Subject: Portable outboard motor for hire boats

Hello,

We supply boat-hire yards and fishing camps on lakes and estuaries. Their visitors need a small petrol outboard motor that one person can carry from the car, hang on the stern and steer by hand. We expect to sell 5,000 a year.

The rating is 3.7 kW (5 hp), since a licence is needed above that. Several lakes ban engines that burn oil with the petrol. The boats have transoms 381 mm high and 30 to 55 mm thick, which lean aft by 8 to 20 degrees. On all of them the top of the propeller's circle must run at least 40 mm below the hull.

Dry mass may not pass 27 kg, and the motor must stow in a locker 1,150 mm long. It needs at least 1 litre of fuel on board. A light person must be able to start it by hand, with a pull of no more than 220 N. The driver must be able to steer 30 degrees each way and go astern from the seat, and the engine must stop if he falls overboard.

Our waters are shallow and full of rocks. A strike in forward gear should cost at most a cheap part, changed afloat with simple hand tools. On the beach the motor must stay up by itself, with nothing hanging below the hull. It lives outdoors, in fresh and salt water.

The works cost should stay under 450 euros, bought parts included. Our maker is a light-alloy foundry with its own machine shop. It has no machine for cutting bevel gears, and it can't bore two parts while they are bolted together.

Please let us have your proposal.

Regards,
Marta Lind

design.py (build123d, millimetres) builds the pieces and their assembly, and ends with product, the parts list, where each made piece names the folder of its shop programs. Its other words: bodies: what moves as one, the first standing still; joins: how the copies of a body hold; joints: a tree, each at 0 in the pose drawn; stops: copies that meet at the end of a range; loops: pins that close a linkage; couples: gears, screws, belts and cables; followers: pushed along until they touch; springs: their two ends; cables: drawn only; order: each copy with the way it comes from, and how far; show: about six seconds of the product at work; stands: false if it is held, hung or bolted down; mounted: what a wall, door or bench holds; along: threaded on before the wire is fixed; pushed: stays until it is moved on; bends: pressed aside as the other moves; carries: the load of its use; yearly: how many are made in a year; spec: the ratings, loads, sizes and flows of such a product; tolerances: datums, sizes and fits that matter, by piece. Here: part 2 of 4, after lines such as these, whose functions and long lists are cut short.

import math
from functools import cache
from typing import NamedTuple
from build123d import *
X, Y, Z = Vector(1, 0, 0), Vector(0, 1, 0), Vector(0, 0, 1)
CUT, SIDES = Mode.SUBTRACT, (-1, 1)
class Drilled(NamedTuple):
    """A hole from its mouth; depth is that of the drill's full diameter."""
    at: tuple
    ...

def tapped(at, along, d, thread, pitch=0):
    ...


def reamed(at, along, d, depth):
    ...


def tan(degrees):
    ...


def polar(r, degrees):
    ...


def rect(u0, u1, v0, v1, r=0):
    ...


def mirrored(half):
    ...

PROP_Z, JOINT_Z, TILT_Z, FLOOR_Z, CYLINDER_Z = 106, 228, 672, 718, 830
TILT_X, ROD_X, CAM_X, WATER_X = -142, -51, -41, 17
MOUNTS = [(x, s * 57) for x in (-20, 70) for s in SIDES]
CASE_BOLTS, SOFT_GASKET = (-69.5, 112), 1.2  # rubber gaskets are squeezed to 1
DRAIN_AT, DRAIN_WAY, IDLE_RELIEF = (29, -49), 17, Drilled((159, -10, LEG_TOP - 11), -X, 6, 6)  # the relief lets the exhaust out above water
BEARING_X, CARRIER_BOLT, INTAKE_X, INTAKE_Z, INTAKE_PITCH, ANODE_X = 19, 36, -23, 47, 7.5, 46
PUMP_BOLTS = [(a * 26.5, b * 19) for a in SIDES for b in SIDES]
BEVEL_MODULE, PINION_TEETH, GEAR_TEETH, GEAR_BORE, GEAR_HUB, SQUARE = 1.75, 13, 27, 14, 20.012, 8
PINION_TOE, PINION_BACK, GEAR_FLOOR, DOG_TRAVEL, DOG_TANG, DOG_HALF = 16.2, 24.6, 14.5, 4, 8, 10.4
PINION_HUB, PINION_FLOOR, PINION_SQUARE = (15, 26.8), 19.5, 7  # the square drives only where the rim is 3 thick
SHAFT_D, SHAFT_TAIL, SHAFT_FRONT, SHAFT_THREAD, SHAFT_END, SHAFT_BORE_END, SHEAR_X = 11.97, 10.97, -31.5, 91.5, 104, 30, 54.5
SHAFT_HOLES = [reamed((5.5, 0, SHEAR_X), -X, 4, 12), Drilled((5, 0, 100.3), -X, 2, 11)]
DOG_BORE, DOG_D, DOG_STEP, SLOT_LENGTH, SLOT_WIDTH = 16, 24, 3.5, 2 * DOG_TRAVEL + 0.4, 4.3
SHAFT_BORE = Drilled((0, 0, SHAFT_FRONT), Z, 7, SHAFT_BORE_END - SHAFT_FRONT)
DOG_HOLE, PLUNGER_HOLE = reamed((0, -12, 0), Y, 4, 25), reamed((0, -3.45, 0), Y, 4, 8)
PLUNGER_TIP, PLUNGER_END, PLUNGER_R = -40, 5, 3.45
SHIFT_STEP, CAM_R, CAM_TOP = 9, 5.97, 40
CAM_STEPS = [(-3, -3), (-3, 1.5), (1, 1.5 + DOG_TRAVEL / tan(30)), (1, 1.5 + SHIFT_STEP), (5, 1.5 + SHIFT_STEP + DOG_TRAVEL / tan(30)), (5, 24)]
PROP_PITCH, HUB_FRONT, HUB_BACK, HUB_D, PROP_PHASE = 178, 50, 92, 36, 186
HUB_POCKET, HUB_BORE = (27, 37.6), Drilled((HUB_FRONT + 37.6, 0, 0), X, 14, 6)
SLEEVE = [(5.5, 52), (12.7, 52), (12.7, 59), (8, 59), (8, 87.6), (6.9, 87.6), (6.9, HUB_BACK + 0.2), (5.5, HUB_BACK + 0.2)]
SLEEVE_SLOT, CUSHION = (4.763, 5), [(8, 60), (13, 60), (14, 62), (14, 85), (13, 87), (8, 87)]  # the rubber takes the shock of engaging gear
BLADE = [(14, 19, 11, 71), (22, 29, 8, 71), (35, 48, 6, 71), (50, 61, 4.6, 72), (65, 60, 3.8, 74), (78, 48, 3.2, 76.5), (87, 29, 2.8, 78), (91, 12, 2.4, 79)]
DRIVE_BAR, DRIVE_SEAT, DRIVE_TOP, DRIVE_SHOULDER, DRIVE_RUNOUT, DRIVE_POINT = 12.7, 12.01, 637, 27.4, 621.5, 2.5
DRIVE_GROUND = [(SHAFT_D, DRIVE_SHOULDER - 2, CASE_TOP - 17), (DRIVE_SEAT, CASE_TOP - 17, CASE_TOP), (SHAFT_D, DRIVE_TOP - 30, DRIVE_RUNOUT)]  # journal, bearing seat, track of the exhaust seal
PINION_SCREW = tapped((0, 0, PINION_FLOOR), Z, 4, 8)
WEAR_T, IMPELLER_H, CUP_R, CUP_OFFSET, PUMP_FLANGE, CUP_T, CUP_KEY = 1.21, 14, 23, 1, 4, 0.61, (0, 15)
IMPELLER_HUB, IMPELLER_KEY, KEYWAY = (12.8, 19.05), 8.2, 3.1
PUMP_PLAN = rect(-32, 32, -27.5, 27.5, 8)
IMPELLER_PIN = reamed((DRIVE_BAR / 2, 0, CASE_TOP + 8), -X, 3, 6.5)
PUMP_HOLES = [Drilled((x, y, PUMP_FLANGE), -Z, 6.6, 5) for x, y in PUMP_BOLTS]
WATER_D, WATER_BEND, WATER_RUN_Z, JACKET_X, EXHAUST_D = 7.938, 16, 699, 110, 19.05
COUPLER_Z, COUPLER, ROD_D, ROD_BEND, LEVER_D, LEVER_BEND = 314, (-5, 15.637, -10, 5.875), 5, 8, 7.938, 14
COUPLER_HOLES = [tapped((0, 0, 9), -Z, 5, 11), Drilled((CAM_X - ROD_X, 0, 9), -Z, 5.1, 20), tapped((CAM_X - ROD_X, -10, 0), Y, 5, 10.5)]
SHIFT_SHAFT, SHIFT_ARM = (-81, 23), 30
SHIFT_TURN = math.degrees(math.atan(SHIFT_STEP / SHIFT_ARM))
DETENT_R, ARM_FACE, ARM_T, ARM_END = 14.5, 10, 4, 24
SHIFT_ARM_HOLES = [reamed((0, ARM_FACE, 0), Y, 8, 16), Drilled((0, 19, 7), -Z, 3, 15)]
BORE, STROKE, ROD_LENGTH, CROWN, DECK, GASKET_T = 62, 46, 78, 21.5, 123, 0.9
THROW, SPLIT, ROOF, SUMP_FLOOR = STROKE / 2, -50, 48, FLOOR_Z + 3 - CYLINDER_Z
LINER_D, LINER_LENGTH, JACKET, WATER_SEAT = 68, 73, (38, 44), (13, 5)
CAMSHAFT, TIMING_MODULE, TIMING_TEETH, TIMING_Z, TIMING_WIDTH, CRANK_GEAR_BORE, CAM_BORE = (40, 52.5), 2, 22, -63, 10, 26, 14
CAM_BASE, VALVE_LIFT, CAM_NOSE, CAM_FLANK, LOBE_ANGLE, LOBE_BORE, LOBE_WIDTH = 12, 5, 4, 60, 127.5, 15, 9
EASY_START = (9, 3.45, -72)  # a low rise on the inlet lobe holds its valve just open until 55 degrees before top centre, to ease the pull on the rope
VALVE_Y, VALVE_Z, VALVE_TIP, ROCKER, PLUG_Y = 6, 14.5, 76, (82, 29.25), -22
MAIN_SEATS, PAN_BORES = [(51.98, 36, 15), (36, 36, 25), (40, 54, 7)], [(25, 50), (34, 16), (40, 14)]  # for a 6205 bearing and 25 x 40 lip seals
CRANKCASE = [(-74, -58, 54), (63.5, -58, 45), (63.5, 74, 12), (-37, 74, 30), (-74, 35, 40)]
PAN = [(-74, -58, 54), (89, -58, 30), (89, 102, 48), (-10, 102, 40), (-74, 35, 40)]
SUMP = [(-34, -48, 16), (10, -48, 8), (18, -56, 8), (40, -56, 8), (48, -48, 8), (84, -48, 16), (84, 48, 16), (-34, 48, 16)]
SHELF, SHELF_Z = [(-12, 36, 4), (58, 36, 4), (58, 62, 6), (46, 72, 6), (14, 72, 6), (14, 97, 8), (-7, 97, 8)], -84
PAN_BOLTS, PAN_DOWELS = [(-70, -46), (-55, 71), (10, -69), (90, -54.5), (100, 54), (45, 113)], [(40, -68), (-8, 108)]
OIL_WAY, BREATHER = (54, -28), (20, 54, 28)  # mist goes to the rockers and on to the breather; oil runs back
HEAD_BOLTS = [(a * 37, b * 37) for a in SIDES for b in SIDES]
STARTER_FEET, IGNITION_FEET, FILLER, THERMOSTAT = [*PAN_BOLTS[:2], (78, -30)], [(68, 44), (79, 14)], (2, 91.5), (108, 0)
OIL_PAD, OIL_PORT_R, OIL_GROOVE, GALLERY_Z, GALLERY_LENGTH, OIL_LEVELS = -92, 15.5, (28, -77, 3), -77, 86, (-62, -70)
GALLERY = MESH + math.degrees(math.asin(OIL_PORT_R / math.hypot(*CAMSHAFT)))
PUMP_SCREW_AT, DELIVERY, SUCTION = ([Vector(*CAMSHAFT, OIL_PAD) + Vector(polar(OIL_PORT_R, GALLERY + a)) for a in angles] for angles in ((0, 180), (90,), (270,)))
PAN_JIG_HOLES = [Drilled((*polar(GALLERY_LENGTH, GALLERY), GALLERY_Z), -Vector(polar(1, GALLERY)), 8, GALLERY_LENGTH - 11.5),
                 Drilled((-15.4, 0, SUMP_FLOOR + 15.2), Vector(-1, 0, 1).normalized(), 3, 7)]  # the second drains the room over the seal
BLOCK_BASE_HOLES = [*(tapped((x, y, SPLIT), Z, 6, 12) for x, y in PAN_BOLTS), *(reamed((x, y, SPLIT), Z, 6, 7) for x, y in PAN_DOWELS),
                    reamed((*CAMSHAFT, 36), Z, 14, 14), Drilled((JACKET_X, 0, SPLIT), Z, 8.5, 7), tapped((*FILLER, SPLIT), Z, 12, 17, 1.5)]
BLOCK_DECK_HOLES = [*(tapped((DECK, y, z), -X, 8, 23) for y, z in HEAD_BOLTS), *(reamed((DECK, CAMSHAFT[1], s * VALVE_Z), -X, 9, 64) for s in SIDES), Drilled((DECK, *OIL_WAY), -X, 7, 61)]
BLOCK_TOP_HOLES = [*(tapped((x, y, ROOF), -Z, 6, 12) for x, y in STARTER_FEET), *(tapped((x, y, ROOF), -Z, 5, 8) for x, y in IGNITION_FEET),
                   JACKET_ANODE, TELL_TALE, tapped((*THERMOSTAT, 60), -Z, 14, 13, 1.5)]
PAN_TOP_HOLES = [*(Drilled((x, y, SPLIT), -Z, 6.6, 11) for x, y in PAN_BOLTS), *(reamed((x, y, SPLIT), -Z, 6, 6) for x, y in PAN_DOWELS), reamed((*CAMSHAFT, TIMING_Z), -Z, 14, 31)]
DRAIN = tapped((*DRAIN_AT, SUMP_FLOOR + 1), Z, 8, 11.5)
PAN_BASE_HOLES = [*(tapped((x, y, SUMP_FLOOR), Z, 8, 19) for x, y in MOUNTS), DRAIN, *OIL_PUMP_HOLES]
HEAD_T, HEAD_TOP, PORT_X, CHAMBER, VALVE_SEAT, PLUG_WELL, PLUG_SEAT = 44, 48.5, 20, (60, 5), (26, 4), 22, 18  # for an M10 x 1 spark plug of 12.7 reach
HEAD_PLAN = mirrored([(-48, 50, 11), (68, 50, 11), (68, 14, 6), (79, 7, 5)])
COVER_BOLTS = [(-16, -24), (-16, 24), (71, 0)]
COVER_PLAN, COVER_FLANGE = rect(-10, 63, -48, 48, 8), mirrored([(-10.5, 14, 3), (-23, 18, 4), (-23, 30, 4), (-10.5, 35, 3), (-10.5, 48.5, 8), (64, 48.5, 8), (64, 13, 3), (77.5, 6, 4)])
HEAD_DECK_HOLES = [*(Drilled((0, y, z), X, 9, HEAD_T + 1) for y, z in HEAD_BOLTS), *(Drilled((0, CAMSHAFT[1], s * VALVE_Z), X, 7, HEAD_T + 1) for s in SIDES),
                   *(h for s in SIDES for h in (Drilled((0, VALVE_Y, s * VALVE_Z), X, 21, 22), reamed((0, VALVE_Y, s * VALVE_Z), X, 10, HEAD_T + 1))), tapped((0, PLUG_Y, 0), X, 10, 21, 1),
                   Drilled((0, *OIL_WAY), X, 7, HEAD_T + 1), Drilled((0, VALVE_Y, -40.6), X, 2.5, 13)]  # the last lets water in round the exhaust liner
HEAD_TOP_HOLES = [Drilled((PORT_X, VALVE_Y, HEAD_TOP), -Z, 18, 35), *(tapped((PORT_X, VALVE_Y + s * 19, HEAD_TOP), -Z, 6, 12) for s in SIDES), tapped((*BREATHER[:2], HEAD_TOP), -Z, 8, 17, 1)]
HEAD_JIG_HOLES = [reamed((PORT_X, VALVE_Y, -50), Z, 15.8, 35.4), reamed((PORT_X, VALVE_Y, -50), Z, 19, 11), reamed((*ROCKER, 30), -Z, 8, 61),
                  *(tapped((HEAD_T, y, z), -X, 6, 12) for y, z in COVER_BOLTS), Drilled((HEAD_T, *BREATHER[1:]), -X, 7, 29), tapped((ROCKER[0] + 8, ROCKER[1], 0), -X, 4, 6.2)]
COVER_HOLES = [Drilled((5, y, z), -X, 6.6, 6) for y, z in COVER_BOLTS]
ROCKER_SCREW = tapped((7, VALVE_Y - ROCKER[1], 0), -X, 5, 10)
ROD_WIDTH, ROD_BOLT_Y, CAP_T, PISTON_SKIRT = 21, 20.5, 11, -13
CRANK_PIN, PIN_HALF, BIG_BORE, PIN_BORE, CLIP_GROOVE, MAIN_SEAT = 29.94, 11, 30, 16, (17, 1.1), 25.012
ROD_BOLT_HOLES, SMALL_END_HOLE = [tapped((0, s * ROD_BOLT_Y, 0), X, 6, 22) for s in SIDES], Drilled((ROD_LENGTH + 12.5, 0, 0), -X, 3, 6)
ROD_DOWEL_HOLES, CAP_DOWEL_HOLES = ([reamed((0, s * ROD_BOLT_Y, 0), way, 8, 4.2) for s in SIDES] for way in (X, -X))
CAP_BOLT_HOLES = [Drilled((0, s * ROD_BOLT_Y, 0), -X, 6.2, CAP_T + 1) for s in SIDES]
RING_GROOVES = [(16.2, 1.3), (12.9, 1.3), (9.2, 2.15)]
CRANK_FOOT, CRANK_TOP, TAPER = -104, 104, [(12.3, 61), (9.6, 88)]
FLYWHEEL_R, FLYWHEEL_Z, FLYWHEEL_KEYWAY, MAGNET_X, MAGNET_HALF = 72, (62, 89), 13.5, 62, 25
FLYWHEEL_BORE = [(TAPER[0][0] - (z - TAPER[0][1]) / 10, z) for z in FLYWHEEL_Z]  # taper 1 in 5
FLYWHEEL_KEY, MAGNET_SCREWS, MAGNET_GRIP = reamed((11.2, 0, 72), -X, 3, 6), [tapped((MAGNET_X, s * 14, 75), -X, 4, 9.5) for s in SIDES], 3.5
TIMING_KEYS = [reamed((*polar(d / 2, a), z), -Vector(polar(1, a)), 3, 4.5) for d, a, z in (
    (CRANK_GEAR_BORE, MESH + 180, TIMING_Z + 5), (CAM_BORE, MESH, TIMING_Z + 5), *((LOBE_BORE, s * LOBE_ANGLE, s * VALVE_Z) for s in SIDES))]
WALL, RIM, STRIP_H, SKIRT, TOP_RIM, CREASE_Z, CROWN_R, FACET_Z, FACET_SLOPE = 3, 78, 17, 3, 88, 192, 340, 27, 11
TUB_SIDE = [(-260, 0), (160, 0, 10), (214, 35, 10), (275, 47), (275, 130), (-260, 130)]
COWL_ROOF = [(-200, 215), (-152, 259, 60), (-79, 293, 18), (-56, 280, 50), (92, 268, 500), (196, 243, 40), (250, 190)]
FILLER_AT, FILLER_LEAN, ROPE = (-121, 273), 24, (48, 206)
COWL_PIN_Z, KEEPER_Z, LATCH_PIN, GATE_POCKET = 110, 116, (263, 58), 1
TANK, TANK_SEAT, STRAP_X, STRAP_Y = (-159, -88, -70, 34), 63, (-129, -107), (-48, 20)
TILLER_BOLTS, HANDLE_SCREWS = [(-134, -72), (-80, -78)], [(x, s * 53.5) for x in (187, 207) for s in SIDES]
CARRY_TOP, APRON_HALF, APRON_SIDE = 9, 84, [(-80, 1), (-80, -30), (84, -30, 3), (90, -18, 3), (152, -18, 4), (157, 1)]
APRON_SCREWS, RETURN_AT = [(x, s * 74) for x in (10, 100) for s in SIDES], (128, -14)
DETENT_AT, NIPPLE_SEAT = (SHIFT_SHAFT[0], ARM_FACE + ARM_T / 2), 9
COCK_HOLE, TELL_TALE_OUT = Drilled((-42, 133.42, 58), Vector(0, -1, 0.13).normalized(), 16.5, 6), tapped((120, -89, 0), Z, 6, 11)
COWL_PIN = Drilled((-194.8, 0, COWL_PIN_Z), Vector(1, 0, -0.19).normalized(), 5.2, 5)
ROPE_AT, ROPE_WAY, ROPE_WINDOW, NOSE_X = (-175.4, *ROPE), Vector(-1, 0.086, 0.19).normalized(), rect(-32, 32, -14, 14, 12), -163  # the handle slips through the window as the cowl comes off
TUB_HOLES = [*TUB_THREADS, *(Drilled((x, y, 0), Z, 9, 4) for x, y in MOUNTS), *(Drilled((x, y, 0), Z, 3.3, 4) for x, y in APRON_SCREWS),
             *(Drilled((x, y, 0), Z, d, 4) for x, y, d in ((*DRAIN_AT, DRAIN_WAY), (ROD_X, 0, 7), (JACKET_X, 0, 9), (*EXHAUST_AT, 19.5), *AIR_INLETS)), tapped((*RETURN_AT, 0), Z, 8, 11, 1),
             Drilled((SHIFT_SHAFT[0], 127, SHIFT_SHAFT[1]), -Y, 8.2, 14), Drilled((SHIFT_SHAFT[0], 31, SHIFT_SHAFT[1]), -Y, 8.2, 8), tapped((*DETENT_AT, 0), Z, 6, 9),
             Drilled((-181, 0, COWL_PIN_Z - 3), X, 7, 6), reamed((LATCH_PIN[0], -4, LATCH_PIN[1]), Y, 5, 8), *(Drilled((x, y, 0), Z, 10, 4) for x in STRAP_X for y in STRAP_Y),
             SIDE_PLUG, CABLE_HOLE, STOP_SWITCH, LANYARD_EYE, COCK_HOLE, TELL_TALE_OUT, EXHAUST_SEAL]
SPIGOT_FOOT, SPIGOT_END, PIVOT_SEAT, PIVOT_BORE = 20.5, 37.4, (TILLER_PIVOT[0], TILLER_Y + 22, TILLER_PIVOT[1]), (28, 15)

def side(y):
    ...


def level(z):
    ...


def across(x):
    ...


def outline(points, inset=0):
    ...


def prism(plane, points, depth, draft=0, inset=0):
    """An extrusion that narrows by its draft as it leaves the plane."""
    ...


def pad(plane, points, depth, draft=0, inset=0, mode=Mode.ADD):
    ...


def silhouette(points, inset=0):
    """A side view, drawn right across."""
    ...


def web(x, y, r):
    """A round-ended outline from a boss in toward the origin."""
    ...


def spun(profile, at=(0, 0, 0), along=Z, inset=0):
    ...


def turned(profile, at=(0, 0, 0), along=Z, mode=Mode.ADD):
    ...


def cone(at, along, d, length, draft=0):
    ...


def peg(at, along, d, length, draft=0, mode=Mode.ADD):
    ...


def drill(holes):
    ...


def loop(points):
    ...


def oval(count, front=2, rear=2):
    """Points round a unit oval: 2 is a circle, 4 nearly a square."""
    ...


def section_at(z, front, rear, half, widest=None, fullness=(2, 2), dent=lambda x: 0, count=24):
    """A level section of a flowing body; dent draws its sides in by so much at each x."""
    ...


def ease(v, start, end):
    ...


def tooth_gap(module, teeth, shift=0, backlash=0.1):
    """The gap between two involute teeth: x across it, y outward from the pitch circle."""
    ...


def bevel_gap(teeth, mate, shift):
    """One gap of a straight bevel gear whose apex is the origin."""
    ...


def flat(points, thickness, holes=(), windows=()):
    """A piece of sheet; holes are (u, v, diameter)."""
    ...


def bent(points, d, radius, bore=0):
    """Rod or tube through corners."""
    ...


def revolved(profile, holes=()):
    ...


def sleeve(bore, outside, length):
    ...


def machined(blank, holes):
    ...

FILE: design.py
# Gears and shafts. The bevel teeth are moulded in metal, as the shop has no bevel generator

def make_pinion():
    (d, top), half = PINION_HUB, PINION_SQUARE / 2 + 0.06
    with BuildPart() as pinion:
        turned([(2.15, PINION_TOE), (9.5, PINION_TOE), (13.3, 22.7), (13.4, PINION_BACK), (d / 2, PINION_BACK), (d / 2 - 0.05, top), (2.25, top)])
        with PolarLocations(0, PINION_TEETH):
            add(bevel_gap(PINION_TEETH, GEAR_TEETH, 0.25), mode=CUT)
        pad(level(top), rect(-half, half, -half, half, 0.15), PINION_FLOOR - top, 0.3, mode=CUT)
    return pinion.part


def make_bevel_gear(stock=0):
    with BuildPart() as gear:
        turned([(GEAR_BORE / 2 - stock, GEAR_FLOOR), (15, GEAR_FLOOR), (15.3, 9.9), (17.3, 7.3), (24.2, 10.2), (24.35, 17.5), (13.4, 17.5), (13.4, BEARING_X),
                (GEAR_HUB / 2 + 2 * stock, BEARING_X), (GEAR_HUB / 2 + stock, BEARING_X + 12), (GEAR_BORE / 2 - 2 * stock, BEARING_X + 12)])
        with PolarLocations(0, GEAR_TEETH):
            add(bevel_gap(GEAR_TEETH, PINION_TEETH, -0.25), mode=CUT)
        apex = Vector(polar((DOG_TANG / 2 + 0.1) / math.sin(math.radians(60)), -60))
        lug = prism(level(GEAR_FLOOR), [tuple(apex + Vector(polar(r, a)))[:2] for r, a in ((0, 0), (30, 0), (30, -120))], -3) & spun(rect(8.5, 12.5, 0, 20))
        with PolarLocations(0, 2):
            add(lug)
    return gear.part


def make_dog():
    with BuildPart() as dog:
        turned(rect(DOG_BORE / 2, DOG_D / 2, -DOG_HALF, DOG_HALF))
        with Locations(*((0, a * (DOG_TANG / 2 + 5), b * DOG_HALF) for a in SIDES for b in SIDES)):
            Box(DOG_D + 2, 10, 2 * DOG_STEP, mode=CUT)
        drill([DOG_HOLE])
    return dog.part


PLUNGER = [(0, PLUNGER_TIP), (PLUNGER_R, PLUNGER_TIP, PLUNGER_R), (PLUNGER_R, PLUNGER_END), (0, PLUNGER_END)]


def make_plunger():
    return revolved(PLUNGER, [PLUNGER_HOLE])


SHAFT_MIDDLE = GEAR_FLOOR - 0.15
SHAFT_AFT = [(5, SHAFT_END), (5, SHAFT_THREAD), (SHAFT_TAIL / 2, SHAFT_THREAD), (SHAFT_TAIL / 2, HUB_FRONT), (SHAFT_D / 2, HUB_FRONT), (SHAFT_D / 2, SHAFT_MIDDLE)]


def make_propeller_shaft():
    r, middle = SHAFT_D / 2, DOG_BORE / 2 - 0.04
    with BuildPart() as shaft:
        turned([(0, SHAFT_FRONT), (r, SHAFT_FRONT), (r, -SHAFT_MIDDLE), (middle, -SHAFT_MIDDLE), (middle, SHAFT_MIDDLE), *SHAFT_AFT[::-1], (0, SHAFT_END)])
        with BuildSketch(Plane.XZ):
            SlotCenterToCenter(SLOT_LENGTH, SLOT_WIDTH, rotation=90)
        extrude(amount=9, both=True, mode=CUT)
        drill([SHAFT_BORE, *SHAFT_HOLES])
    return shaft.part


def stepped(steps):
    """The profile of a shaft whose steps are (diameter, from, to)."""
    return [(d / 2, z) for d, *ends in steps for z in ends]


def make_driveshaft():
    (journal, seat, track), flat = DRIVE_GROUND, SQUARE / 2 - 0.03
    lower = rect(PINION_SQUARE / 2 - 0.03, 8, PINION_FLOOR - 1, DRIVE_SHOULDER)
    upper = [(8, DRIVE_RUNOUT + flat - 8), (flat, DRIVE_RUNOUT), (flat, DRIVE_TOP - DRIVE_POINT), (flat - DRIVE_POINT, DRIVE_TOP), (8, DRIVE_TOP)]  # the point finds the seal and the crank's socket, and has 3 of end float there
    with BuildPart() as shaft:
        turned([(0, PINION_FLOOR), *stepped([(SHAFT_D, PINION_FLOOR, journal[2]), seat, (DRIVE_BAR, seat[2], track[1]), (*track[:2], DRIVE_TOP)]), (0, DRIVE_TOP)])
        with PolarLocations(0, 4):
            add([silhouette(lower), silhouette(upper)], mode=CUT)
        drill([IMPELLER_PIN, PINION_SCREW])
    return shaft.part


def blade_section(r, width, thickness, x):
    length = width * PROP_PITCH / (2 * math.pi * r)
    return loop([(x - u * length / 2 + v * thickness / 2, u * width / 2, r) for u, v in oval(16, 2.4, 2.4)])


def blade_shadow():
    """The room aft of a blade's chords, where the hub's draft turns round."""
    def behind(r, width, thickness, x):
        half = width / 2 + 0.2
        length = half * PROP_PITCH / (2 * math.pi * r)
        return level(r) * outline([(x - length, half), (x + length, -half), (HUB_BACK + 8, -half), (HUB_BACK + 8, half)])
    return Solid.make_loft([behind(*row) for row in BLADE])


def propeller_casting():
    blade = Solid.make_loft([blade_section(*row) for row in BLADE]) + (cone((HUB_BACK - 2.5, 0, 0), -X, HUB_D + 0.1, 39, -0.6) & blade_shadow())
    with BuildPart() as propeller:
        turned([(0, HUB_FRONT), (HUB_D / 2 - 0.45, HUB_FRONT), (HUB_D / 2, HUB_BACK - 2.5), (HUB_D / 2 - 1.5, HUB_BACK), (0, HUB_BACK)], along=X)
        for k in range(3):
            add(Rot(X=120 * k) * blade)
        peg((HUB_FRONT, 0, 0), X, HUB_POCKET[0] - 0.6, HUB_POCKET[1] - 0.4, 1, CUT)
    return propeller.part


def make_propeller():
    return machined(propeller_casting() - cone((HUB_FRONT, 0, 0), X, *HUB_POCKET), [HUB_BORE])


def make_hub_sleeve():
    width, depth = SLEEVE_SLOT
    with BuildPart() as hub:
        turned(SLEEVE)
        pad(level(SLEEVE[0][1]), rect(-14, 14, -width / 2, width / 2), depth, mode=CUT)  # for the shear pin
    return hub.part


def make_hub_cushion():
    return revolved(CUSHION)


# Water pump. Its faces take liquid gasket

WEAR_HOLES = [*((x, y, 6.6) for x, y in PUMP_BOLTS), (0, 0, 14), (-19.5, 0, 7)]


def make_wear_plate():
    return flat(PUMP_PLAN, WEAR_T, WEAR_HOLES)


def make_impeller_hub():
    with BuildPart() as hub:
        add(sleeve(*IMPELLER_HUB, IMPELLER_H))
        pad(level(0), rect(0, IMPELLER_KEY, -KEYWAY / 2, KEYWAY / 2), IMPELLER_H, mode=CUT)
    return hub.part


def make_impeller():
    # The vanes are drawn free: the cup bends them back all round
    with BuildPart() as impeller:
        peg((0, 0, 0), Z, 24, IMPELLER_H)
        with PolarLocations(0, 6):
            pad(level(0), [(10, -1.8), (17, 0.2, 12), (CUP_R + 1, 7.8, 1.2), (CUP_R - 1.2, 9.6, 1.2), (16, 3, 10), (10, 1.8)], IMPELLER_H)
        peg((0, 0, 0), Z, IMPELLER_HUB[1], IMPELLER_H, mode=CUT)
    return impeller.part


def cup(wall, foot=0):
    r, roof = CUP_R + 0.1 + wall, IMPELLER_H + 0.15 + wall
    return spun([(0, foot), (r - foot * tan(0.6), foot), (r - roof * tan(0.6), roof, 1.8 + wall), (0, roof)], (0, CUP_OFFSET, 0))


def pump_moulding():
    roof = IMPELLER_H + 0.15
    with BuildPart() as cover:
        pad(level(0), PUMP_PLAN, PUMP_FLANGE, 2)
        peg((0, CUP_OFFSET, 0), Z, 2 * CUP_R + 6.6, roof + 3, 0.6)
        peg((WATER_X, 0, 0), Z, 18.6, roof + 10, 1)
        add(cup(CUP_T + 0.15), mode=CUT)
        peg((*CUP_KEY, roof + 1), -Z, 4, 0.9)  # keeps the liner from turning
    return cover.part


PUMP_BORES = [Drilled((0, 0, IMPELLER_H + 3.3), -Z, 13, 4), Drilled((WATER_X, 0, IMPELLER_H + 3.3), -Z, 7, 4)]
CUP_HOLES = [Drilled((x, y, IMPELLER_H + 1), -Z, d, 2) for x, y, d in ((0, 0, 13.2), (WATER_X, 0, 7), (*CUP_KEY, 4.2))]


def make_pump_liner():
    return machined(cup(CUP_T, 0.15) - cup(0), CUP_HOLES)


def pump_socket():
    return cone((WATER_X, 0, IMPELLER_H + 10.3), -Z, 13.1, 7, 1)


def make_pump_cover():
    return machined(pump_moulding() - pump_socket(), PUMP_HOLES + PUMP_BORES)

# Gear shift

CAM_HOLE = tapped((0, 0, CAM_TOP), -Z, 5, 10)
LOWER_ROD = COUPLER_Z + 9 - PROP_Z - CAM_TOP + 8
UPPER_ROD = FLOOR_Z + SHIFT_SHAFT[1] + SHIFT_STEP - COUPLER_Z
UPPER_ROD_PATH = [(0, 0, 0), (0, 0, UPPER_ROD), (0, ARM_FACE + ARM_T + 4, UPPER_ROD)]
LEVER_PATH = [(0, ARM_FACE - 1.3, 0), (0, 155, 0), (0, 155, 75)]

def make_shift_cam():
    with BuildPart() as cam:
        peg((0, 0, CAM_STEPS[0][1]), Z, 2 * CAM_R, CAM_TOP - CAM_STEPS[0][1])
        add(silhouette([*CAM_STEPS, (8, CAM_STEPS[-1][1]), (8, CAM_STEPS[0][1])]), mode=CUT)
        drill([CAM_HOLE])
    return cam.part


def make_lower_shift_rod():
    return revolved(rect(0, ROD_D / 2, 0, LOWER_ROD))


def make_upper_shift_rod():
    return bent(UPPER_ROD_PATH, ROD_D, ROD_BEND)


def make_rod_coupler():
    with BuildPart() as coupler:
        pad(level(-9), rect(*COUPLER), 18)
        drill(COUPLER_HOLES)
    return coupler.part


def shift_arm_casting():
    """A fork for the rod, three notches for the detent, and two toes that stop on the floor."""
    notches = [polar(r, k * SHIFT_TURN + a - 90) for k in (-1, 0, 1) for r, a in ((DETENT_R, -5), (DETENT_R - 1.35, 0), (DETENT_R, 5))]
    toe = [polar(DETENT_R, -48), (16, -15.4, 2), (20, -15.4, 2), (20, -11, 2)]
    fork = [(17, -7.6, 3), (SHIFT_ARM + 5, -7.6, 2), (SHIFT_ARM + 5, -2.6), (SHIFT_ARM - 3.5, -2.6, 2.5)]
    plan = [*notches, *toe, *mirrored(fork)[:-1], (5, 9, 6), (-9, 8, 8), *((-u, *rest) for u, *rest in toe[::-1])]
    with BuildPart() as arm:
        pad(side(ARM_FACE), plan, -ARM_T, 1)
        peg((0, ARM_FACE, 0), Y, 14.5, ARM_END - ARM_FACE, 1)
    return arm.part


def make_shift_arm():
    return machined(shift_arm_casting(), SHIFT_ARM_HOLES)


def make_shift_lever():
    # On the starboard side
    return machined(bent(LEVER_PATH, LEVER_D, LEVER_BEND), [SHIFT_ARM_HOLES[1]])


# Engine, with 0.45 litres of oil. The pan takes liquid gasket

@cache
def block_casting(stock=0):
    base, deck = SPLIT - stock, DECK + stock
    with BuildPart() as block:
        pad(level(SPLIT), PAN, 7, 2, -9)
        pad(level(SPLIT), CRANKCASE, ROOF - SPLIT, 1.5, -5.5)
        pad(across(25), [(-49.5, SPLIT), (69.5, SPLIT), (67.5, ROOF, 11), (-47.5, ROOF, 11)], deck - 25)
        for x, y in PAN_BOLTS[2:] + PAN_DOWELS:
            peg((x, y, SPLIT), Z, 16, 18, 2)
        for x, y in PAN_BOLTS[:2]:
            pad(level(SPLIT), web(x, y, 9.5), ROOF - SPLIT, 1.5)
        peg((*FILLER, SPLIT), Z, 26, 14, 2)
        peg((0, 0, ROOF), Z, 64, 13, 10)
        peg((*CAMSHAFT, ROOF), Z, 26, 11, 5)
        peg((*THERMOSTAT, ROOF), Z, 24, 12, 3)
        if stock:
            extrude(block.faces().sort_by(Axis.Z)[0], stock)
        add(prism(level(base), CRANKCASE, 41 - base, 1.5, -stock * tan(1.5)) - cone((0, 0, 42), -Z, 63, 6, 5) - cone((34, 46, 42), -Z, 44, 6, 5), mode=CUT)
        turned([(JACKET[0] - 0.3, deck), (JACKET[1] + 0.3, deck), (JACKET[1] - 0.7, DECK - 35, 1.5), (JACKET[0] + 0.7, DECK - 35, 1.5)], along=X, mode=CUT)
    return block.part


def make_block():
    with BuildPart() as block:
        add(block_casting())
        peg((DECK, 0, 0), -X, LINER_D, LINER_LENGTH + 2, mode=CUT)
        peg((DECK, 0, 0), -X, LINER_D + 3, 3, mode=CUT)
        peg((JACKET_X, 0, SPLIT), Z, *WATER_SEAT, mode=CUT)
        for d, z, length in MAIN_SEATS:
            peg((0, 0, z), Z, d, length, mode=CUT)
        drill(BLOCK_BASE_HOLES + BLOCK_DECK_HOLES + BLOCK_TOP_HOLES)
    return block.part


LINER = [(BORE / 2, 0), (LINER_D / 2 + 1.45, 0), (LINER_D / 2 + 1.45, -3), (LINER_D / 2 + 0.03, -3), (LINER_D / 2 + 0.03, 1 - LINER_LENGTH), (LINER_D / 2 - 0.5, -LINER_LENGTH), (BORE / 2, -LINER_LENGTH)]


def make_liner():
    return revolved(LINER)


def pan_bosses():
    """What stands up inside the pan: both bearings, the pump's well and screws, the gallery and the drain."""
    def post(at, d, top):
        return cone((*at, top), -Z, d, top - SUMP_FLOOR, -2)
    return [spun([(0, SUMP_FLOOR), (25, SUMP_FLOOR), (24.5, -91, 3), (19, -90, 3), (18, TIMING_Z - 0.2), (0, TIMING_Z - 0.2)]), post(CAMSHAFT, 23, TIMING_Z - 0.2), post(CAMSHAFT, 52, SHELF_Z + 0.5),
            *(post((p.X, p.Y), 11, OIL_PAD + 17) for p in PUMP_SCREW_AT), post(DRAIN_AT, 15, SUMP_FLOOR + 9.5),
            Rot(Z=GALLERY) * prism(level(GALLERY_Z + 7), rect(0, GALLERY_LENGTH, -7, 7), SUMP_FLOOR - GALLERY_Z - 7, -1.5)]


@cache
def pan_casting(stock=0):
    top, tray = SPLIT + stock, TIMING_Z - 3
    with BuildPart() as pan:
        pad(level(SPLIT), PAN, -7, 2, -9)
        pad(level(SPLIT), PAN, tray - 4 - SPLIT, 3, -4.5)
        pad(level(tray), SUMP, SUMP_FLOOR - tray, 2, -4)
        for x, y in PAN_BOLTS + PAN_DOWELS:
            peg((x, y, SPLIT), -Z, 16, 10, 2)
        for x, y in MOUNTS:
            peg((x, y, SPLIT), -Z, 21, SPLIT - SUMP_FLOOR, 2)
        pad(level(tray), SHELF, SHELF_Z - 4 - tray, 2, -4)
        peg((*CAMSHAFT, tray), -Z, 49, tray - OIL_PAD + 1, 2)
        add(Rot(Z=GALLERY) * prism(level(tray), rect(60, GALLERY_LENGTH + 0.4, -8.5, 8.5, 2), SHELF_Z - 4 - tray, 2))
        if stock:
            extrude(pan.faces().sort_by(Axis.Z)[-1], stock)
        room = prism(level(tray), SUMP, SUMP_FLOOR + 4 - tray, 2) + prism(level(tray), SHELF, SHELF_Z - tray, 2) + prism(level(top), PAN, tray - top, 3, -stock * tan(3))
        add(room - pan_bosses(), mode=CUT)
        peg((*CAMSHAFT, SUMP_FLOOR), Z, 45, OIL_PAD - 1 - SUMP_FLOOR, 2, CUT)
    return pan.part


PAN_SPOTS = [((*CAMSHAFT, OIL_PAD), 43, 1), (DRAIN.at, 16, 1)]


def make_oil_pan():
    with BuildPart() as pan:
        add(pan_casting())
        for d, depth in PAN_BORES:
            peg((0, 0, SUMP_FLOOR), Z, d, depth, mode=CUT)
        peg((0, 0, OIL_GROOVE[1]), Z, *OIL_GROOVE[::2], mode=CUT)
        for at, d, depth in PAN_SPOTS:
            peg(at, -Z, d, depth, mode=CUT)
        drill(PAN_TOP_HOLES + PAN_BASE_HOLES + PAN_JIG_HOLES)
    return pan.part


@cache
def head_casting(stock=0):
    jacket = lambda depth: spun([(JACKET[0] - 0.8, -stock), (JACKET[1] + 0.8, -stock), (JACKET[1] - 0.4, depth, 1.5), (JACKET[0] + 0.4, depth, 1.5)], along=X)
    with BuildPart() as head:
        pad(across(-stock), HEAD_PLAN, HEAD_T + stock, 1.5, -stock * tan(1.5))
        pad(across(HEAD_T), rect(ROCKER[1] - 8.5, ROCKER[1] + 8.5, -29.5, 29.5, 4), ROCKER[0] + 8 - HEAD_T, 1.5)
        add(jacket(8), mode=CUT)
        for y in SIDES:
            add(jacket(32) & prism(across(-stock), mirrored([(20 * y, 13), (60 * y, 39)]), 40, 2), mode=CUT)
    return head.part


ROCKER_SLOT, ROCKER_FLOOR = 9.525, ROCKER[0] - 12


def make_head():
    with BuildPart() as head:
        add(head_casting())
        split(bisect_by=level(HEAD_TOP), keep=Keep.BOTTOM)
        peg((0, 0, 0), X, *CHAMBER, mode=CUT)
        peg((HEAD_T, PLUG_Y, 0), -X, PLUG_WELL, HEAD_T - PLUG_SEAT, mode=CUT)
        for s in SIDES:
            peg((CHAMBER[1], VALVE_Y, s * VALVE_Z), X, *VALVE_SEAT, mode=CUT)
            pad(across(ROCKER_FLOOR), rect(10, 50, s * VALVE_Z - ROCKER_SLOT / 2, s * VALVE_Z + ROCKER_SLOT / 2), 30, mode=CUT)
        drill(HEAD_DECK_HOLES + HEAD_TOP_HOLES + HEAD_JIG_HOLES)
    return head.part


HEAD_GASKET_PLAN = rect(-47, 67, -48, 48, 11)
HEAD_GASKET_HOLES = [(0, 0, BORE + 1), (*OIL_WAY, 7), *((y, z, 9) for y, z in HEAD_BOLTS), *((CAMSHAFT[1], s * VALVE_Z, 10) for s in SIDES), *((*polar(41, a), 6) for a in range(0, 360, 90))]
COVER_GASKET_HOLES, COVER_WINDOW = [(y, z, 6.6) for y, z in COVER_BOLTS], rect(-7, 60, -45, 45, 5)


def head_gasket():
    return flat(HEAD_GASKET_PLAN, GASKET_T + 0.1, HEAD_GASKET_HOLES)


def make_cover_gasket():
    return flat(COVER_FLANGE, SOFT_GASKET, COVER_GASKET_HOLES, [COVER_WINDOW])


def cover_casting():
    with BuildPart() as cover:
        pad(across(0), COVER_PLAN, 53, 1.2)
        fillet(cover.edges().group_by(Axis.X)[-1], 5)
        pad(across(0), COVER_FLANGE, 5, 2)
        pad(across(0), COVER_PLAN, 50.5, 1.5, 2.7, CUT)
        fillet(cover.faces().filter_by(Axis.X).sort_by(Axis.X)[-2].edges(), 2.5)
    return cover.part


def make_rocker_cover():
    return machined(cover_casting(), COVER_HOLES)


WEB_R, WEB_Z, WEB_BEVEL, WEB_MOUTH = 40, (12, 34), 27.5, 26  # the counterweights balance the big end and half of the piston
WEB_NORMAL = Z.rotate(Axis.Y, WEB_BEVEL)
CRANK_OIL_WAY = Drilled(tuple(X * THROW + WEB_NORMAL * WEB_MOUTH), -WEB_NORMAL, 8, 75)


def crank_webs():
    inner, outer = WEB_Z
    x, _, z = CRANK_OIL_WAY.at
    bevel = [(46, z - (46 - x) * tan(WEB_BEVEL)), (x - (outer - z) / tan(WEB_BEVEL), outer)]
    plan = prism(level(-40), mirrored([(-WEB_R, WEB_R, WEB_R - 0.5), (0, WEB_R), (3, 20, 10), (41.5, 18.5, 17.5)]), 80)
    with BuildPart() as webs:
        for s in SIDES:
            for y in SIDES:
                add(plan & prism(side(0), [(u, s * v) for u, v in ((-46, inner), (46, inner), *bevel, (-46, outer))], y * 42, 4))
    return webs.part


CRANK_UPPER = [(6, CRANK_TOP), (7, CRANK_TOP - 1), (7, TAPER[1][1]), *TAPER[::-1], (MAIN_SEAT / 2, TAPER[0][1] - 0.8), (MAIN_SEAT / 2, 36), (16, 36)]
CRANK_LOWER = [(12, CRANK_FOOT), (12.48, CRANK_FOOT + 1), (12.48, TIMING_Z), (13.02, TIMING_Z), (13.02, TIMING_Z + 10), (16, TIMING_Z + 10)]
CRANK_SOCKET, SOCKET_DEPTH = [Drilled((0, 0, CRANK_FOOT), Z, 12.5, 4), Drilled((0, 0, CRANK_FOOT), Z, SQUARE, 61)], 20
CRANK_JIG_HOLES = [FLYWHEEL_KEY, TIMING_KEYS[0], CRANK_OIL_WAY, Drilled((THROW, -CRANK_PIN / 2, 0), Y, 4, 14), Drilled((*polar(12.5, GALLERY), OIL_GROOVE[1] + 1.5), -Vector(polar(1, GALLERY)), 4, 11)]


def make_crankshaft():
    with BuildPart() as crank:
        add(crank_webs())
        turned([(0, CRANK_TOP), *CRANK_UPPER, (16, 22), (0, 22)])
        turned([(0, CRANK_FOOT), *CRANK_LOWER, (16, -22), (0, -22)])
        turned(mirrored([(0, 18), (18, 18), (18, PIN_HALF), (CRANK_PIN / 2, PIN_HALF)]), (THROW, 0, 0))
        pad(level(CRANK_FOOT), rect(-SQUARE / 2, SQUARE / 2, -SQUARE / 2, SQUARE / 2), SOCKET_DEPTH, mode=CUT)
        drill(CRANK_SOCKET + CRANK_JIG_HOLES)
    return crank.part


def rod_casting(stock=0):
    with BuildPart() as rod:
        for s in SIDES:
            pad(level(0), mirrored([(-3, 26.5), (19, 26.5, 3), (21, 10, 9), (ROD_LENGTH, 7)]), s * 6.5, 2)
            peg((0, 0, 0), Z * s, 42, ROD_WIDTH / 2, 2)
            peg((ROD_LENGTH, 0, 0), Z * s, 25, ROD_WIDTH / 2, 2)
            pad(level(s * 6.5), mirrored([(26, 5.5, 3), (ROD_LENGTH - 16, 3.6, 2.5)]), -s * 4, 10, mode=CUT)
        add(silhouette(mirrored([(-1.3 * stock, 0), (-0.9 * stock, 12), (100, 12)]) if stock else rect(0, 100, -12, 12)), mode=Mode.INTERSECT)
    return rod.part


def make_rod():
    # Two dowel sleeves locate the cap. The halves are bored singly, from the dowels' datum, as the shop can't bore a bolted pair
    with BuildPart() as rod:
        add(rod_casting())
        for x, d in ((0, BIG_BORE), (ROD_LENGTH, PIN_BORE)):
            peg((x, 0, -11), Z, d, 22, mode=CUT)
        drill([*ROD_DOWEL_HOLES, *ROD_BOLT_HOLES, SMALL_END_HOLE])
    return rod.part


def rod_cap_casting(stock=0):
    with BuildPart() as cap:
        pad(across(stock), rect(-26.5, 26.5, -6.5, 6.5, 5), -CAP_T - stock, 2, -stock * tan(2))
        add(cone((0, 0, -11), Z, 37, 22) & prism(across(stock), rect(-30, 30, -ROD_WIDTH / 2, ROD_WIDTH / 2), -25, 1.5, -stock * tan(1.5)))
        add(cone((0, 0, -11), Z, 42, 22) & prism(across(stock), rect(-15, 15, -ROD_WIDTH / 2, ROD_WIDTH / 2), -25, 1.5, -stock * tan(1.5)))
    return cap.part


def make_rod_cap():
    with BuildPart() as cap:
        add(rod_cap_casting())
        peg((0, 0, -11), Z, BIG_BORE, 22, mode=CUT)
        drill(CAP_DOWEL_HOLES + CAP_BOLT_HOLES)
    return cap.part


def piston_room():
    return spun([(0, PISTON_SKIRT - 2), (27.5, PISTON_SKIRT - 2), (27, 2), (24, 6), (23.5, CROWN - 5, 3), (0, CROWN - 5)]) \
        - [prism(level(CROWN), rect(-13, 13, min(11.3 * s, 35 * s), max(11.3 * s, 35 * s), 2), -CROWN - 12, 1.5) for s in SIDES]


PISTON_R, SKIRT_TOP_R, LAND_R, GROOVE_R, CLIP_Y = BORE / 2 - 0.055, BORE / 2 - 0.12, BORE / 2 - 0.25, 27.8, 26  # smaller toward the crown, which runs at 250 C
PISTON_SIDE = [(PISTON_R, PISTON_SKIRT), (PISTON_R, -5), (SKIRT_TOP_R, RING_GROOVES[2][0]), (LAND_R, sum(RING_GROOVES[2])), (LAND_R, CROWN)]
PISTON_DRAINS = [Drilled((s * GROOVE_R, 0, RING_GROOVES[2][0] + 1.1), -s * X, 1.8, 5) for s in SIDES]


def make_piston():
    with BuildPart() as piston:
        turned([(0, PISTON_SKIRT), *PISTON_SIDE, (0, CROWN)])
        add(piston_room(), mode=CUT)
        for z, width in RING_GROOVES:
            turned(rect(GROOVE_R, 32, z, z + width), mode=CUT)
        peg((0, -32, 0), Y, PIN_BORE, 64, mode=CUT)
        for s in SIDES:
            peg((0, s * CLIP_Y, 0), Y * s, *CLIP_GROOVE, mode=CUT)
        drill(PISTON_DRAINS)
    return piston.part


PISTON_PIN = (10, 15.98, 2 * CLIP_Y - 0.4)


def make_piston_pin():
    return sleeve(*PISTON_PIN)


def keyed_bore(d, length, stock, z=0):
    peg((0, 0, z), Z, d - 2 * stock, length, mode=CUT)
    pad(level(z), rect(0, d / 2 + 2, -KEYWAY / 2, KEYWAY / 2, 0.5), length, mode=CUT)

def timing_gear(teeth, bore, stock, phase=0):
    with BuildPart() as gear:
        peg((0, 0, 0), Z, TIMING_MODULE * (teeth + 2), TIMING_WIDTH)
        keyed_bore(bore, TIMING_WIDTH, stock)
        with PolarLocations(TIMING_MODULE * teeth / 2, teeth, phase):
            add(Solid.extrude(Rot(Z=-90) * Face(tooth_gap(TIMING_MODULE, teeth)), Z * TIMING_WIDTH), mode=CUT)
        if teeth > TIMING_TEETH:
            with PolarLocations(23, 5, 18):
                peg((0, 0, 0), Z, 19, TIMING_WIDTH, mode=CUT)
    return gear.part


def crank_gear_blank(stock=0):
    return timing_gear(TIMING_TEETH, CRANK_GEAR_BORE, stock, 180 / TIMING_TEETH)

def cam_gear_blank(stock=0):
    return timing_gear(2 * TIMING_TEETH, CAM_BORE, stock)


CRANK_MARK, CAM_MARK = (Drilled((-r, 0, 0), Z, 2, 0.5) for r in (17.3, 39))  # opposite the keyways: they face each other at firing top centre


def make_crank_gear():
    return machined(crank_gear_blank(), [CRANK_MARK])


def make_cam_gear():
    return machined(cam_gear_blank(), [CAM_MARK])


CAM_COLLAR = VALVE_Z - LOBE_WIDTH / 2
CAMSHAFT_STEPS = [(8, OIL_PAD - 9, OIL_PAD + 0.5), (13.96, OIL_PAD + 0.5, TIMING_Z), (CAM_BORE + 0.03, TIMING_Z, TIMING_Z + TIMING_WIDTH), (14.9, TIMING_Z + TIMING_WIDTH, -20),
                  (LOBE_BORE + 0.03, -20, -CAM_COLLAR), (17.462, -CAM_COLLAR, CAM_COLLAR), (LOBE_BORE + 0.03, CAM_COLLAR, 20), (13.96, 20, 49.8)]
CAMSHAFT_HOLES = [*TIMING_KEYS[1:], reamed((4, 0, OIL_PAD - 5), -X, 3, 9)]


def make_camshaft():
    return revolved([(0, CAMSHAFT_STEPS[0][1]), *stepped(CAMSHAFT_STEPS), (0, CAMSHAFT_STEPS[-1][2])], CAMSHAFT_HOLES)


def make_cam_lobe(stock=0):
    nose, a, b = CAM_BASE + VALVE_LIFT - CAM_NOSE, CAM_FLANK - CAM_BASE, CAM_FLANK - CAM_NOSE
    opens = 180 - math.degrees(math.acos((nose ** 2 + a ** 2 - b ** 2) / (2 * nose * a)))
    start = Vector(polar(CAM_BASE, opens))
    end = X * nose + (X * nose + Vector(polar(a, opens))).normalized() * CAM_NOSE
    with BuildPart() as lobe:
        with BuildSketch():
            with BuildLine():
                RadiusArc(start, end, CAM_FLANK)
                mirror(about=Plane.XZ)
                ThreePointArc(start, (-CAM_BASE, 0), (start.X, -start.Y))
                ThreePointArc(end, (nose + CAM_NOSE, 0), (end.X, -end.Y))
            make_face()
        extrude(amount=LOBE_WIDTH / 2, both=True)
        keyed_bore(LOBE_BORE, LOBE_WIDTH, stock, -LOBE_WIDTH / 2)
    return lobe.part


def make_inlet_lobe(stock=0):
    r, offset, angle = EASY_START
    with BuildPart() as lobe:
        add(make_cam_lobe(stock))
        add(cone((*polar(offset, angle), -LOBE_WIDTH / 2), Z, 2 * r, LOBE_WIDTH) - cone((0, 0, -LOBE_WIDTH), Z, 2 * CAM_BASE - 2, 2 * LOBE_WIDTH))
    return lobe.part


TAPPET_LENGTH, TAPPET_SEAT = 36, 30
TAPPET = [(0, 0), (11, 0), (11, 3), (4.48, 3), (4.48, TAPPET_LENGTH), (3, TAPPET_LENGTH), (3, TAPPET_SEAT), (0, TAPPET_SEAT)]
PUSHROD_LENGTH = DECK + GASKET_T + VALVE_TIP - CAMSHAFT[0] - CAM_BASE - TAPPET_SEAT - 0.03
PUSHROD = [(0, 0), (2.95, 0), (2.95, PUSHROD_LENGTH, 2.9), (0, PUSHROD_LENGTH)]


def make_tappet():
    return revolved(TAPPET)


def make_pushrod():
    return revolved(PUSHROD)


ROCKER_BORE = 8.06


def rocker_blank(bore):
    with BuildPart() as rocker:
        pad(level(-4.5), [(-6, 29, 1.5), (-6, 16, 2), (-8, 3, 8), (-8, -5, 8), (-1, -14, 6), (-1, -28.5, 1.5), (7, -28.5, 1.5), (7, -12, 10), (8.5, 2, 12), (0, 29, 2)], 9)
        peg((0, 0, -4.5), Z, bore, 9, mode=CUT)
    return rocker.part


def make_rocker():
    return machined(rocker_blank(ROCKER_BORE), [ROCKER_SCREW])


SPRING_FITTED = 24.4
COLLET = [(3.5, -3.5), (4.45, 2)]  # the taper of a pair of collets for a 5.5 stem
RETAINER = [COLLET[0], (7.6, -3.5), (7.6, 0), (10, 0), (10, 2), COLLET[1]]


def make_retainer():
    return revolved(RETAINER)


def flywheel_recess():
    low, high = FLYWHEEL_Z
    return spun([(22, low - 3), (58, low - 3), (56, high - 8, 5), (24, high - 8, 5)])


def make_flywheel():
    low, high = FLYWHEEL_Z
    with BuildPart() as wheel:
        turned([*FLYWHEEL_BORE, (FLYWHEEL_R, high), (FLYWHEEL_R, low)])
        add(flywheel_recess(), mode=CUT)
        pad(level(low), rect(0, FLYWHEEL_KEYWAY, -KEYWAY / 2, KEYWAY / 2), high - low, mode=CUT)
        pad(level(low), rect(MAGNET_X, 80, -MAGNET_HALF, MAGNET_HALF), high - low, mode=CUT)
        drill(MAGNET_SCREWS)
    return wheel.part


# Cowls

def tub_section(z, inset=0):
    t = max(RIM - z, 0) / RIM
    brow = 18 * ease(z - inset / 2, 58, RIM + 2)
    facet = lambda x: -0.25 * ease(x, -62, -30) * max(FACET_Z - x * tan(FACET_SLOPE) - z, 0)  # the sides stand out below a crease that falls toward the stern
    return section_at(z, -178 - z / 20 - brow + inset, 257 - 16 * t - inset, 135 - 4 * t - 30 * t ** 3 - inset * (1 + t * t / 2), 0, (4, 3), facet, 48)


@cache
def tub(inset=0):
    return Solid.make_loft([tub_section(z, inset) for z in range(-6, RIM + 7, 6)]) & silhouette(TUB_SIDE, inset) & prism(level(-1), rect(-250, 300, -150, 150), RIM + 1 + inset)


LIP_TOP = [(-230, 21), (-150, 24)]


@cache
def tub_casting():
    x0, x1, y0, y1 = TANK
    with BuildPart() as cowl:
        add(tub())
        lip = rect(-211, -160, -54, 54, 16)
        add(prism(level(24), lip, -22, 14) & silhouette([*LIP_TOP, (-150, 0), (-230, 0)]))
        pad(level(2), mirrored([(-202.5, 45.5, 8), (-179.5, 45.5, 2)]), 17, 3, mode=CUT)
        add(prism(level(RIM), rect(245, 271, -3.2, 3.2, 1), -30, 1) & silhouette([(245, RIM), (271, RIM), (270.5, 50, 7), (245, 50)]))  # latch lug
        for x, y in HANDLE_SCREWS:
            peg((x, y, CARRY_TOP), Z, 11, 30, -1.5)
        add(tub(WALL), mode=CUT)
        for x, y in HANDLE_SCREWS[:2]:
            peg((x, y, 15), Z, 10.5, 9.5, 2)
        for x, y in HANDLE_SCREWS[2:]:
            peg((x, y, 40), -Z, 8, 17, 2, CUT)
        for x, y in TILLER_BOLTS:
            peg((x, y, 1), Z, 15, 20, 2)
        tongue = prism(level(1), rect(-180.8, -174.6, -10.5, 10.5, 1.5), COWL_PIN_Z + 5, 0.6)  # for the top cowl's pin
        add(tongue & silhouette([(-176.5, 0), (-178.7, 45), (-181, 62), (-181, 130), (-170, 130), (-170, 0)]))
        x, z = SHIFT_SHAFT
        pad(level(1), rect(x - 7, x + 7, ARM_FACE - 5.5, ARM_FACE - 1.3, 1.5), z + 5, 0.7)  # the shift lever's end bears on this
        pad(level(1), rect(x - 10, x + 10, ARM_END, ARM_END + 6.5, 2), z + 8, 0.7)
        peg((*DETENT_AT, 1), Z, 12, z - DETENT_R - 2.3, 2)
        for at, d in ((RETURN_AT, 14), (TELL_TALE_OUT.at[:2], 12)):
            peg((*at, 1), Z, d, NIPPLE_SEAT - 1, 2)
        peg((0, 0, 1), Z, 30, 6, 2)
        cradle = prism(level(1), rect(x0 - 7, x1 + 7, -22.3, -17.7, 1.5), RIM, 0.7) + prism(level(1), rect(-120.3, -115.7, y0 - 7, y1 + 7, 1.5), RIM, 0.7)
        add(cradle - prism(level(TANK_SEAT), rect(*TANK), 30, -2))
    return cowl.part


def make_bottom_cowl():
    return machined(tub_casting(), TUB_HOLES)


def hood_section(z, inset=0):
    up = z - TOP_RIM
    return section_at(z, -199 + 0.19 * up + inset, 256 - 0.15 * up - inset, 134 - 0.1 * up - max(up + inset / 2 - 95, 0) ** 2 / 330 - inset, 0, (4, 3), count=48)


def scallop_section(z, inset=0):
    """The hollow that sweeps round the sides and rear above the crease, and runs out toward the bow."""
    up = z + inset / 2 - CREASE_Z
    depth = lambda x: (33.5 - 32 * math.exp(-up / 34)) * ease(x, -195, -25)
    return section_at(z, -186 + 0.19 * up + inset, 203 + 37 * math.exp(-up / 22) - inset, 125.5 - up / 20 - inset, 0, (4, 3), depth, 48)


@cache
def hood(inset=0):
    walls = Solid.make_loft([hood_section(z, inset) for z in range(TOP_RIM - 12 * bool(inset), 305, 12)])
    low = 275 - CROWN_R
    roof = spun([(0, -250), (COWL_ROOF[0][1] - low, -250), *((z - low, x, *r) for x, z, *r in COWL_ROOF), (0, COWL_ROOF[-1][0] + 30)], (0, 0, low), X, inset)
    body = (walls & roof).solid()
    body = body.fillet(18 - inset, [e for e in max(body.faces(), key=lambda f: f.area).edges() if e.bounding_box().min.Z > 150])
    heights = range(CREASE_Z - 8, 310, 10)
    return body - (prism(level(heights[0] + 1), rect(-250, 300, -150, 150), 112) - Solid.make_loft([scallop_section(z, inset) for z in heights]))


def filler_hole():
    """Wide enough to pass over the fuel cap."""
    return prism(level(300), rect(FILLER_AT[0] - 28.5, FILLER_AT[0] + 30.5, -32, 32, 29), -50, 1)


def rope_window():
    return prism(Plane((NOSE_X - 25, ROPE[0] + 0.1, ROPE[1] - 0.3), Z, X), ROPE_WINDOW, 28, 0.5, -0.1)


@cache
def hood_moulding():
    with BuildPart() as cowl:
        add(hood())
        add(prism(across(248), rect(-11, 11, KEEPER_Z, KEEPER_Z + 8), 13, 2) & silhouette([(248, 100), (262, 100), (262, KEEPER_Z + 6.5), (258.3, KEEPER_Z + 6.5), (257.8, KEEPER_Z + 3.5), (248, KEEPER_Z + 3.5)]))
        add(hood(WALL), mode=CUT)
        pad(level(TOP_RIM), rect(-9, 9, 128, 133.2), GATE_POCKET, 5, mode=CUT)  # keeps the gate's stub off the seal
    return cowl.part


def make_top_cowl():
    return machined(hood_moulding() - [filler_hole(), rope_window()], [COWL_PIN])


def strip_band(inset, z0, z1, arcs=40):
    rim = section_at(z0, -199 + inset, 256 - inset, 134 - inset, 0, (4, 3), count=48)
    return Solid.extrude(Face(Wire([Edge.make_three_point_arc(*(rim @ ((k + t) / arcs) for t in (0, 0.5, 1))) for k in range(arcs)])), Z * (z1 - z0))


def make_cowl_seal():
    # It rests on the bottom cowl's rim, and its skirt laps over that, to shed spray and locate the top cowl; it has no hollow lip
    with BuildPart() as seal:
        add(strip_band(-6, -SKIRT, STRIP_H - SKIRT))
        add([strip_band(5.5, -1, STRIP_H), strip_band(0.1, TOP_RIM - RIM, STRIP_H), strip_band(-0.2, -SKIRT - 1, 0)], mode=CUT)
        pad(level(0), rect(250, 270, -4, 4), -SKIRT, mode=CUT)
    return seal.part


def apron_body(inset=0):
    plans = [level(z) * outline(mirrored([(nose, APRON_HALF + z / 30, 70), (200, APRON_HALF + z / 30)]), inset) for z, nose in ((0, -70), (-31, -59))]
    return Solid.make_loft(plans, ruled=True)


def apron_moulding():
    with BuildPart() as apron:
        add(apron_body() - apron_body(2.7))
        for x, y in APRON_SCREWS:
            s = math.copysign(1, y)
            pad(level(0), rect(x - 8, x + 8, y - 6.5 * s, y + 8.5 * s, 1), -3, 1)
            pad(across(x - 9), [(y + 5.4 * s, 0), (y + 8.5 * s, 0), (y + 8 * s, -31), (y + 5.9 * s, -31)], 18)
        add(silhouette(APRON_SIDE), mode=Mode.INTERSECT)
    return apron.part


APRON_HOLES = [Drilled((x, y, 0), -Z, 4.5, 4) for x, y in APRON_SCREWS]


def make_apron():
    return machined(apron_moulding(), APRON_HOLES)


def carry_moulding():
    plan = [(177, -66, 6), (308, -66, 38), (308, 66, 38), (177, 66, 6), (177, 41, 6), (285, 41, 15), (285, -41, 15), (177, -41, 6)]
    with BuildPart() as handle:
        pad(level(CARRY_TOP - 16), plan, 16, 2)
        fillet(handle.edges().group_by(Axis.Z)[-1], 4.5)
        for s in SIDES:
            add(prism(level(4), rect(165, 250, s * 63.3 - 1.9, s * 63.3 + 1.9), 32, 1) & silhouette([(183, 4), (183, 13.5), (211, 32, 2), (218, 24, 12), (228, 12, 20), (246, 4)]))
        pad(level(CARRY_TOP - 16), plan, 12.3, 2, 3.7, CUT)
    return handle.part


CARRY_HOLES = [Drilled((x, y, CARRY_TOP), -Z, 5.5, 5) for x, y in HANDLE_SCREWS]


def make_carrying_handle():
    return machined(carry_moulding(), CARRY_HOLES)


def latch_moulding():
    profile = [(-9, 75, 2), (1, 75, 5), (10, 58, 30), (14, 28, 80), (12, 2, 40), (8, -18, 1.5), (5, -17, 1.5), (3, -7, 3), (-6, -6, 5), (-6, 7, 4), (2, 18, 6), (2, 52, 6),
               (-0.5, 62.3, 1), (-5.5, 62.3, 0.5), (-6, 60, 1), (-9.5, 60, 1)]  # 2 short, so that it pulls
    with BuildPart() as latch:
        for s in SIDES:
            pad(side(0), profile, s * 13, 0.5)
    return latch.part


def latch_slot():
    return prism(across(-10), rect(-3.5, 3.5, -9.5, 22), 19)


def make_cowl_latch():
    return latch_moulding() - latch_slot() - cone((0, -14, 0), Y, 5.2, 28)


# Tiller, along z from its pivot

def tiller_bracket_casting():
    x, face, z = PIVOT_SEAT
    with BuildPart() as bracket:
        pad(level(0), [(-146, -60, 8), (-66, -66, 8), (-64, face - 1.6, 3), (x - 22, face - 1.6, 2), (x - 22, -180, 3), (-136, -180, 5)], -9, 10)
        upright = [(x - 28, 0), (x - 26, z + 27, 25), (x + 16, z + 27, 3), (x + 18, z + 44, 2), (x + 24, z + 44, 2), (x + 27, 0)]
        add(prism(level(0), rect(-125, -60, face - 1.3, face + 14), 70, 1) & silhouette(upright))
    return bracket.part
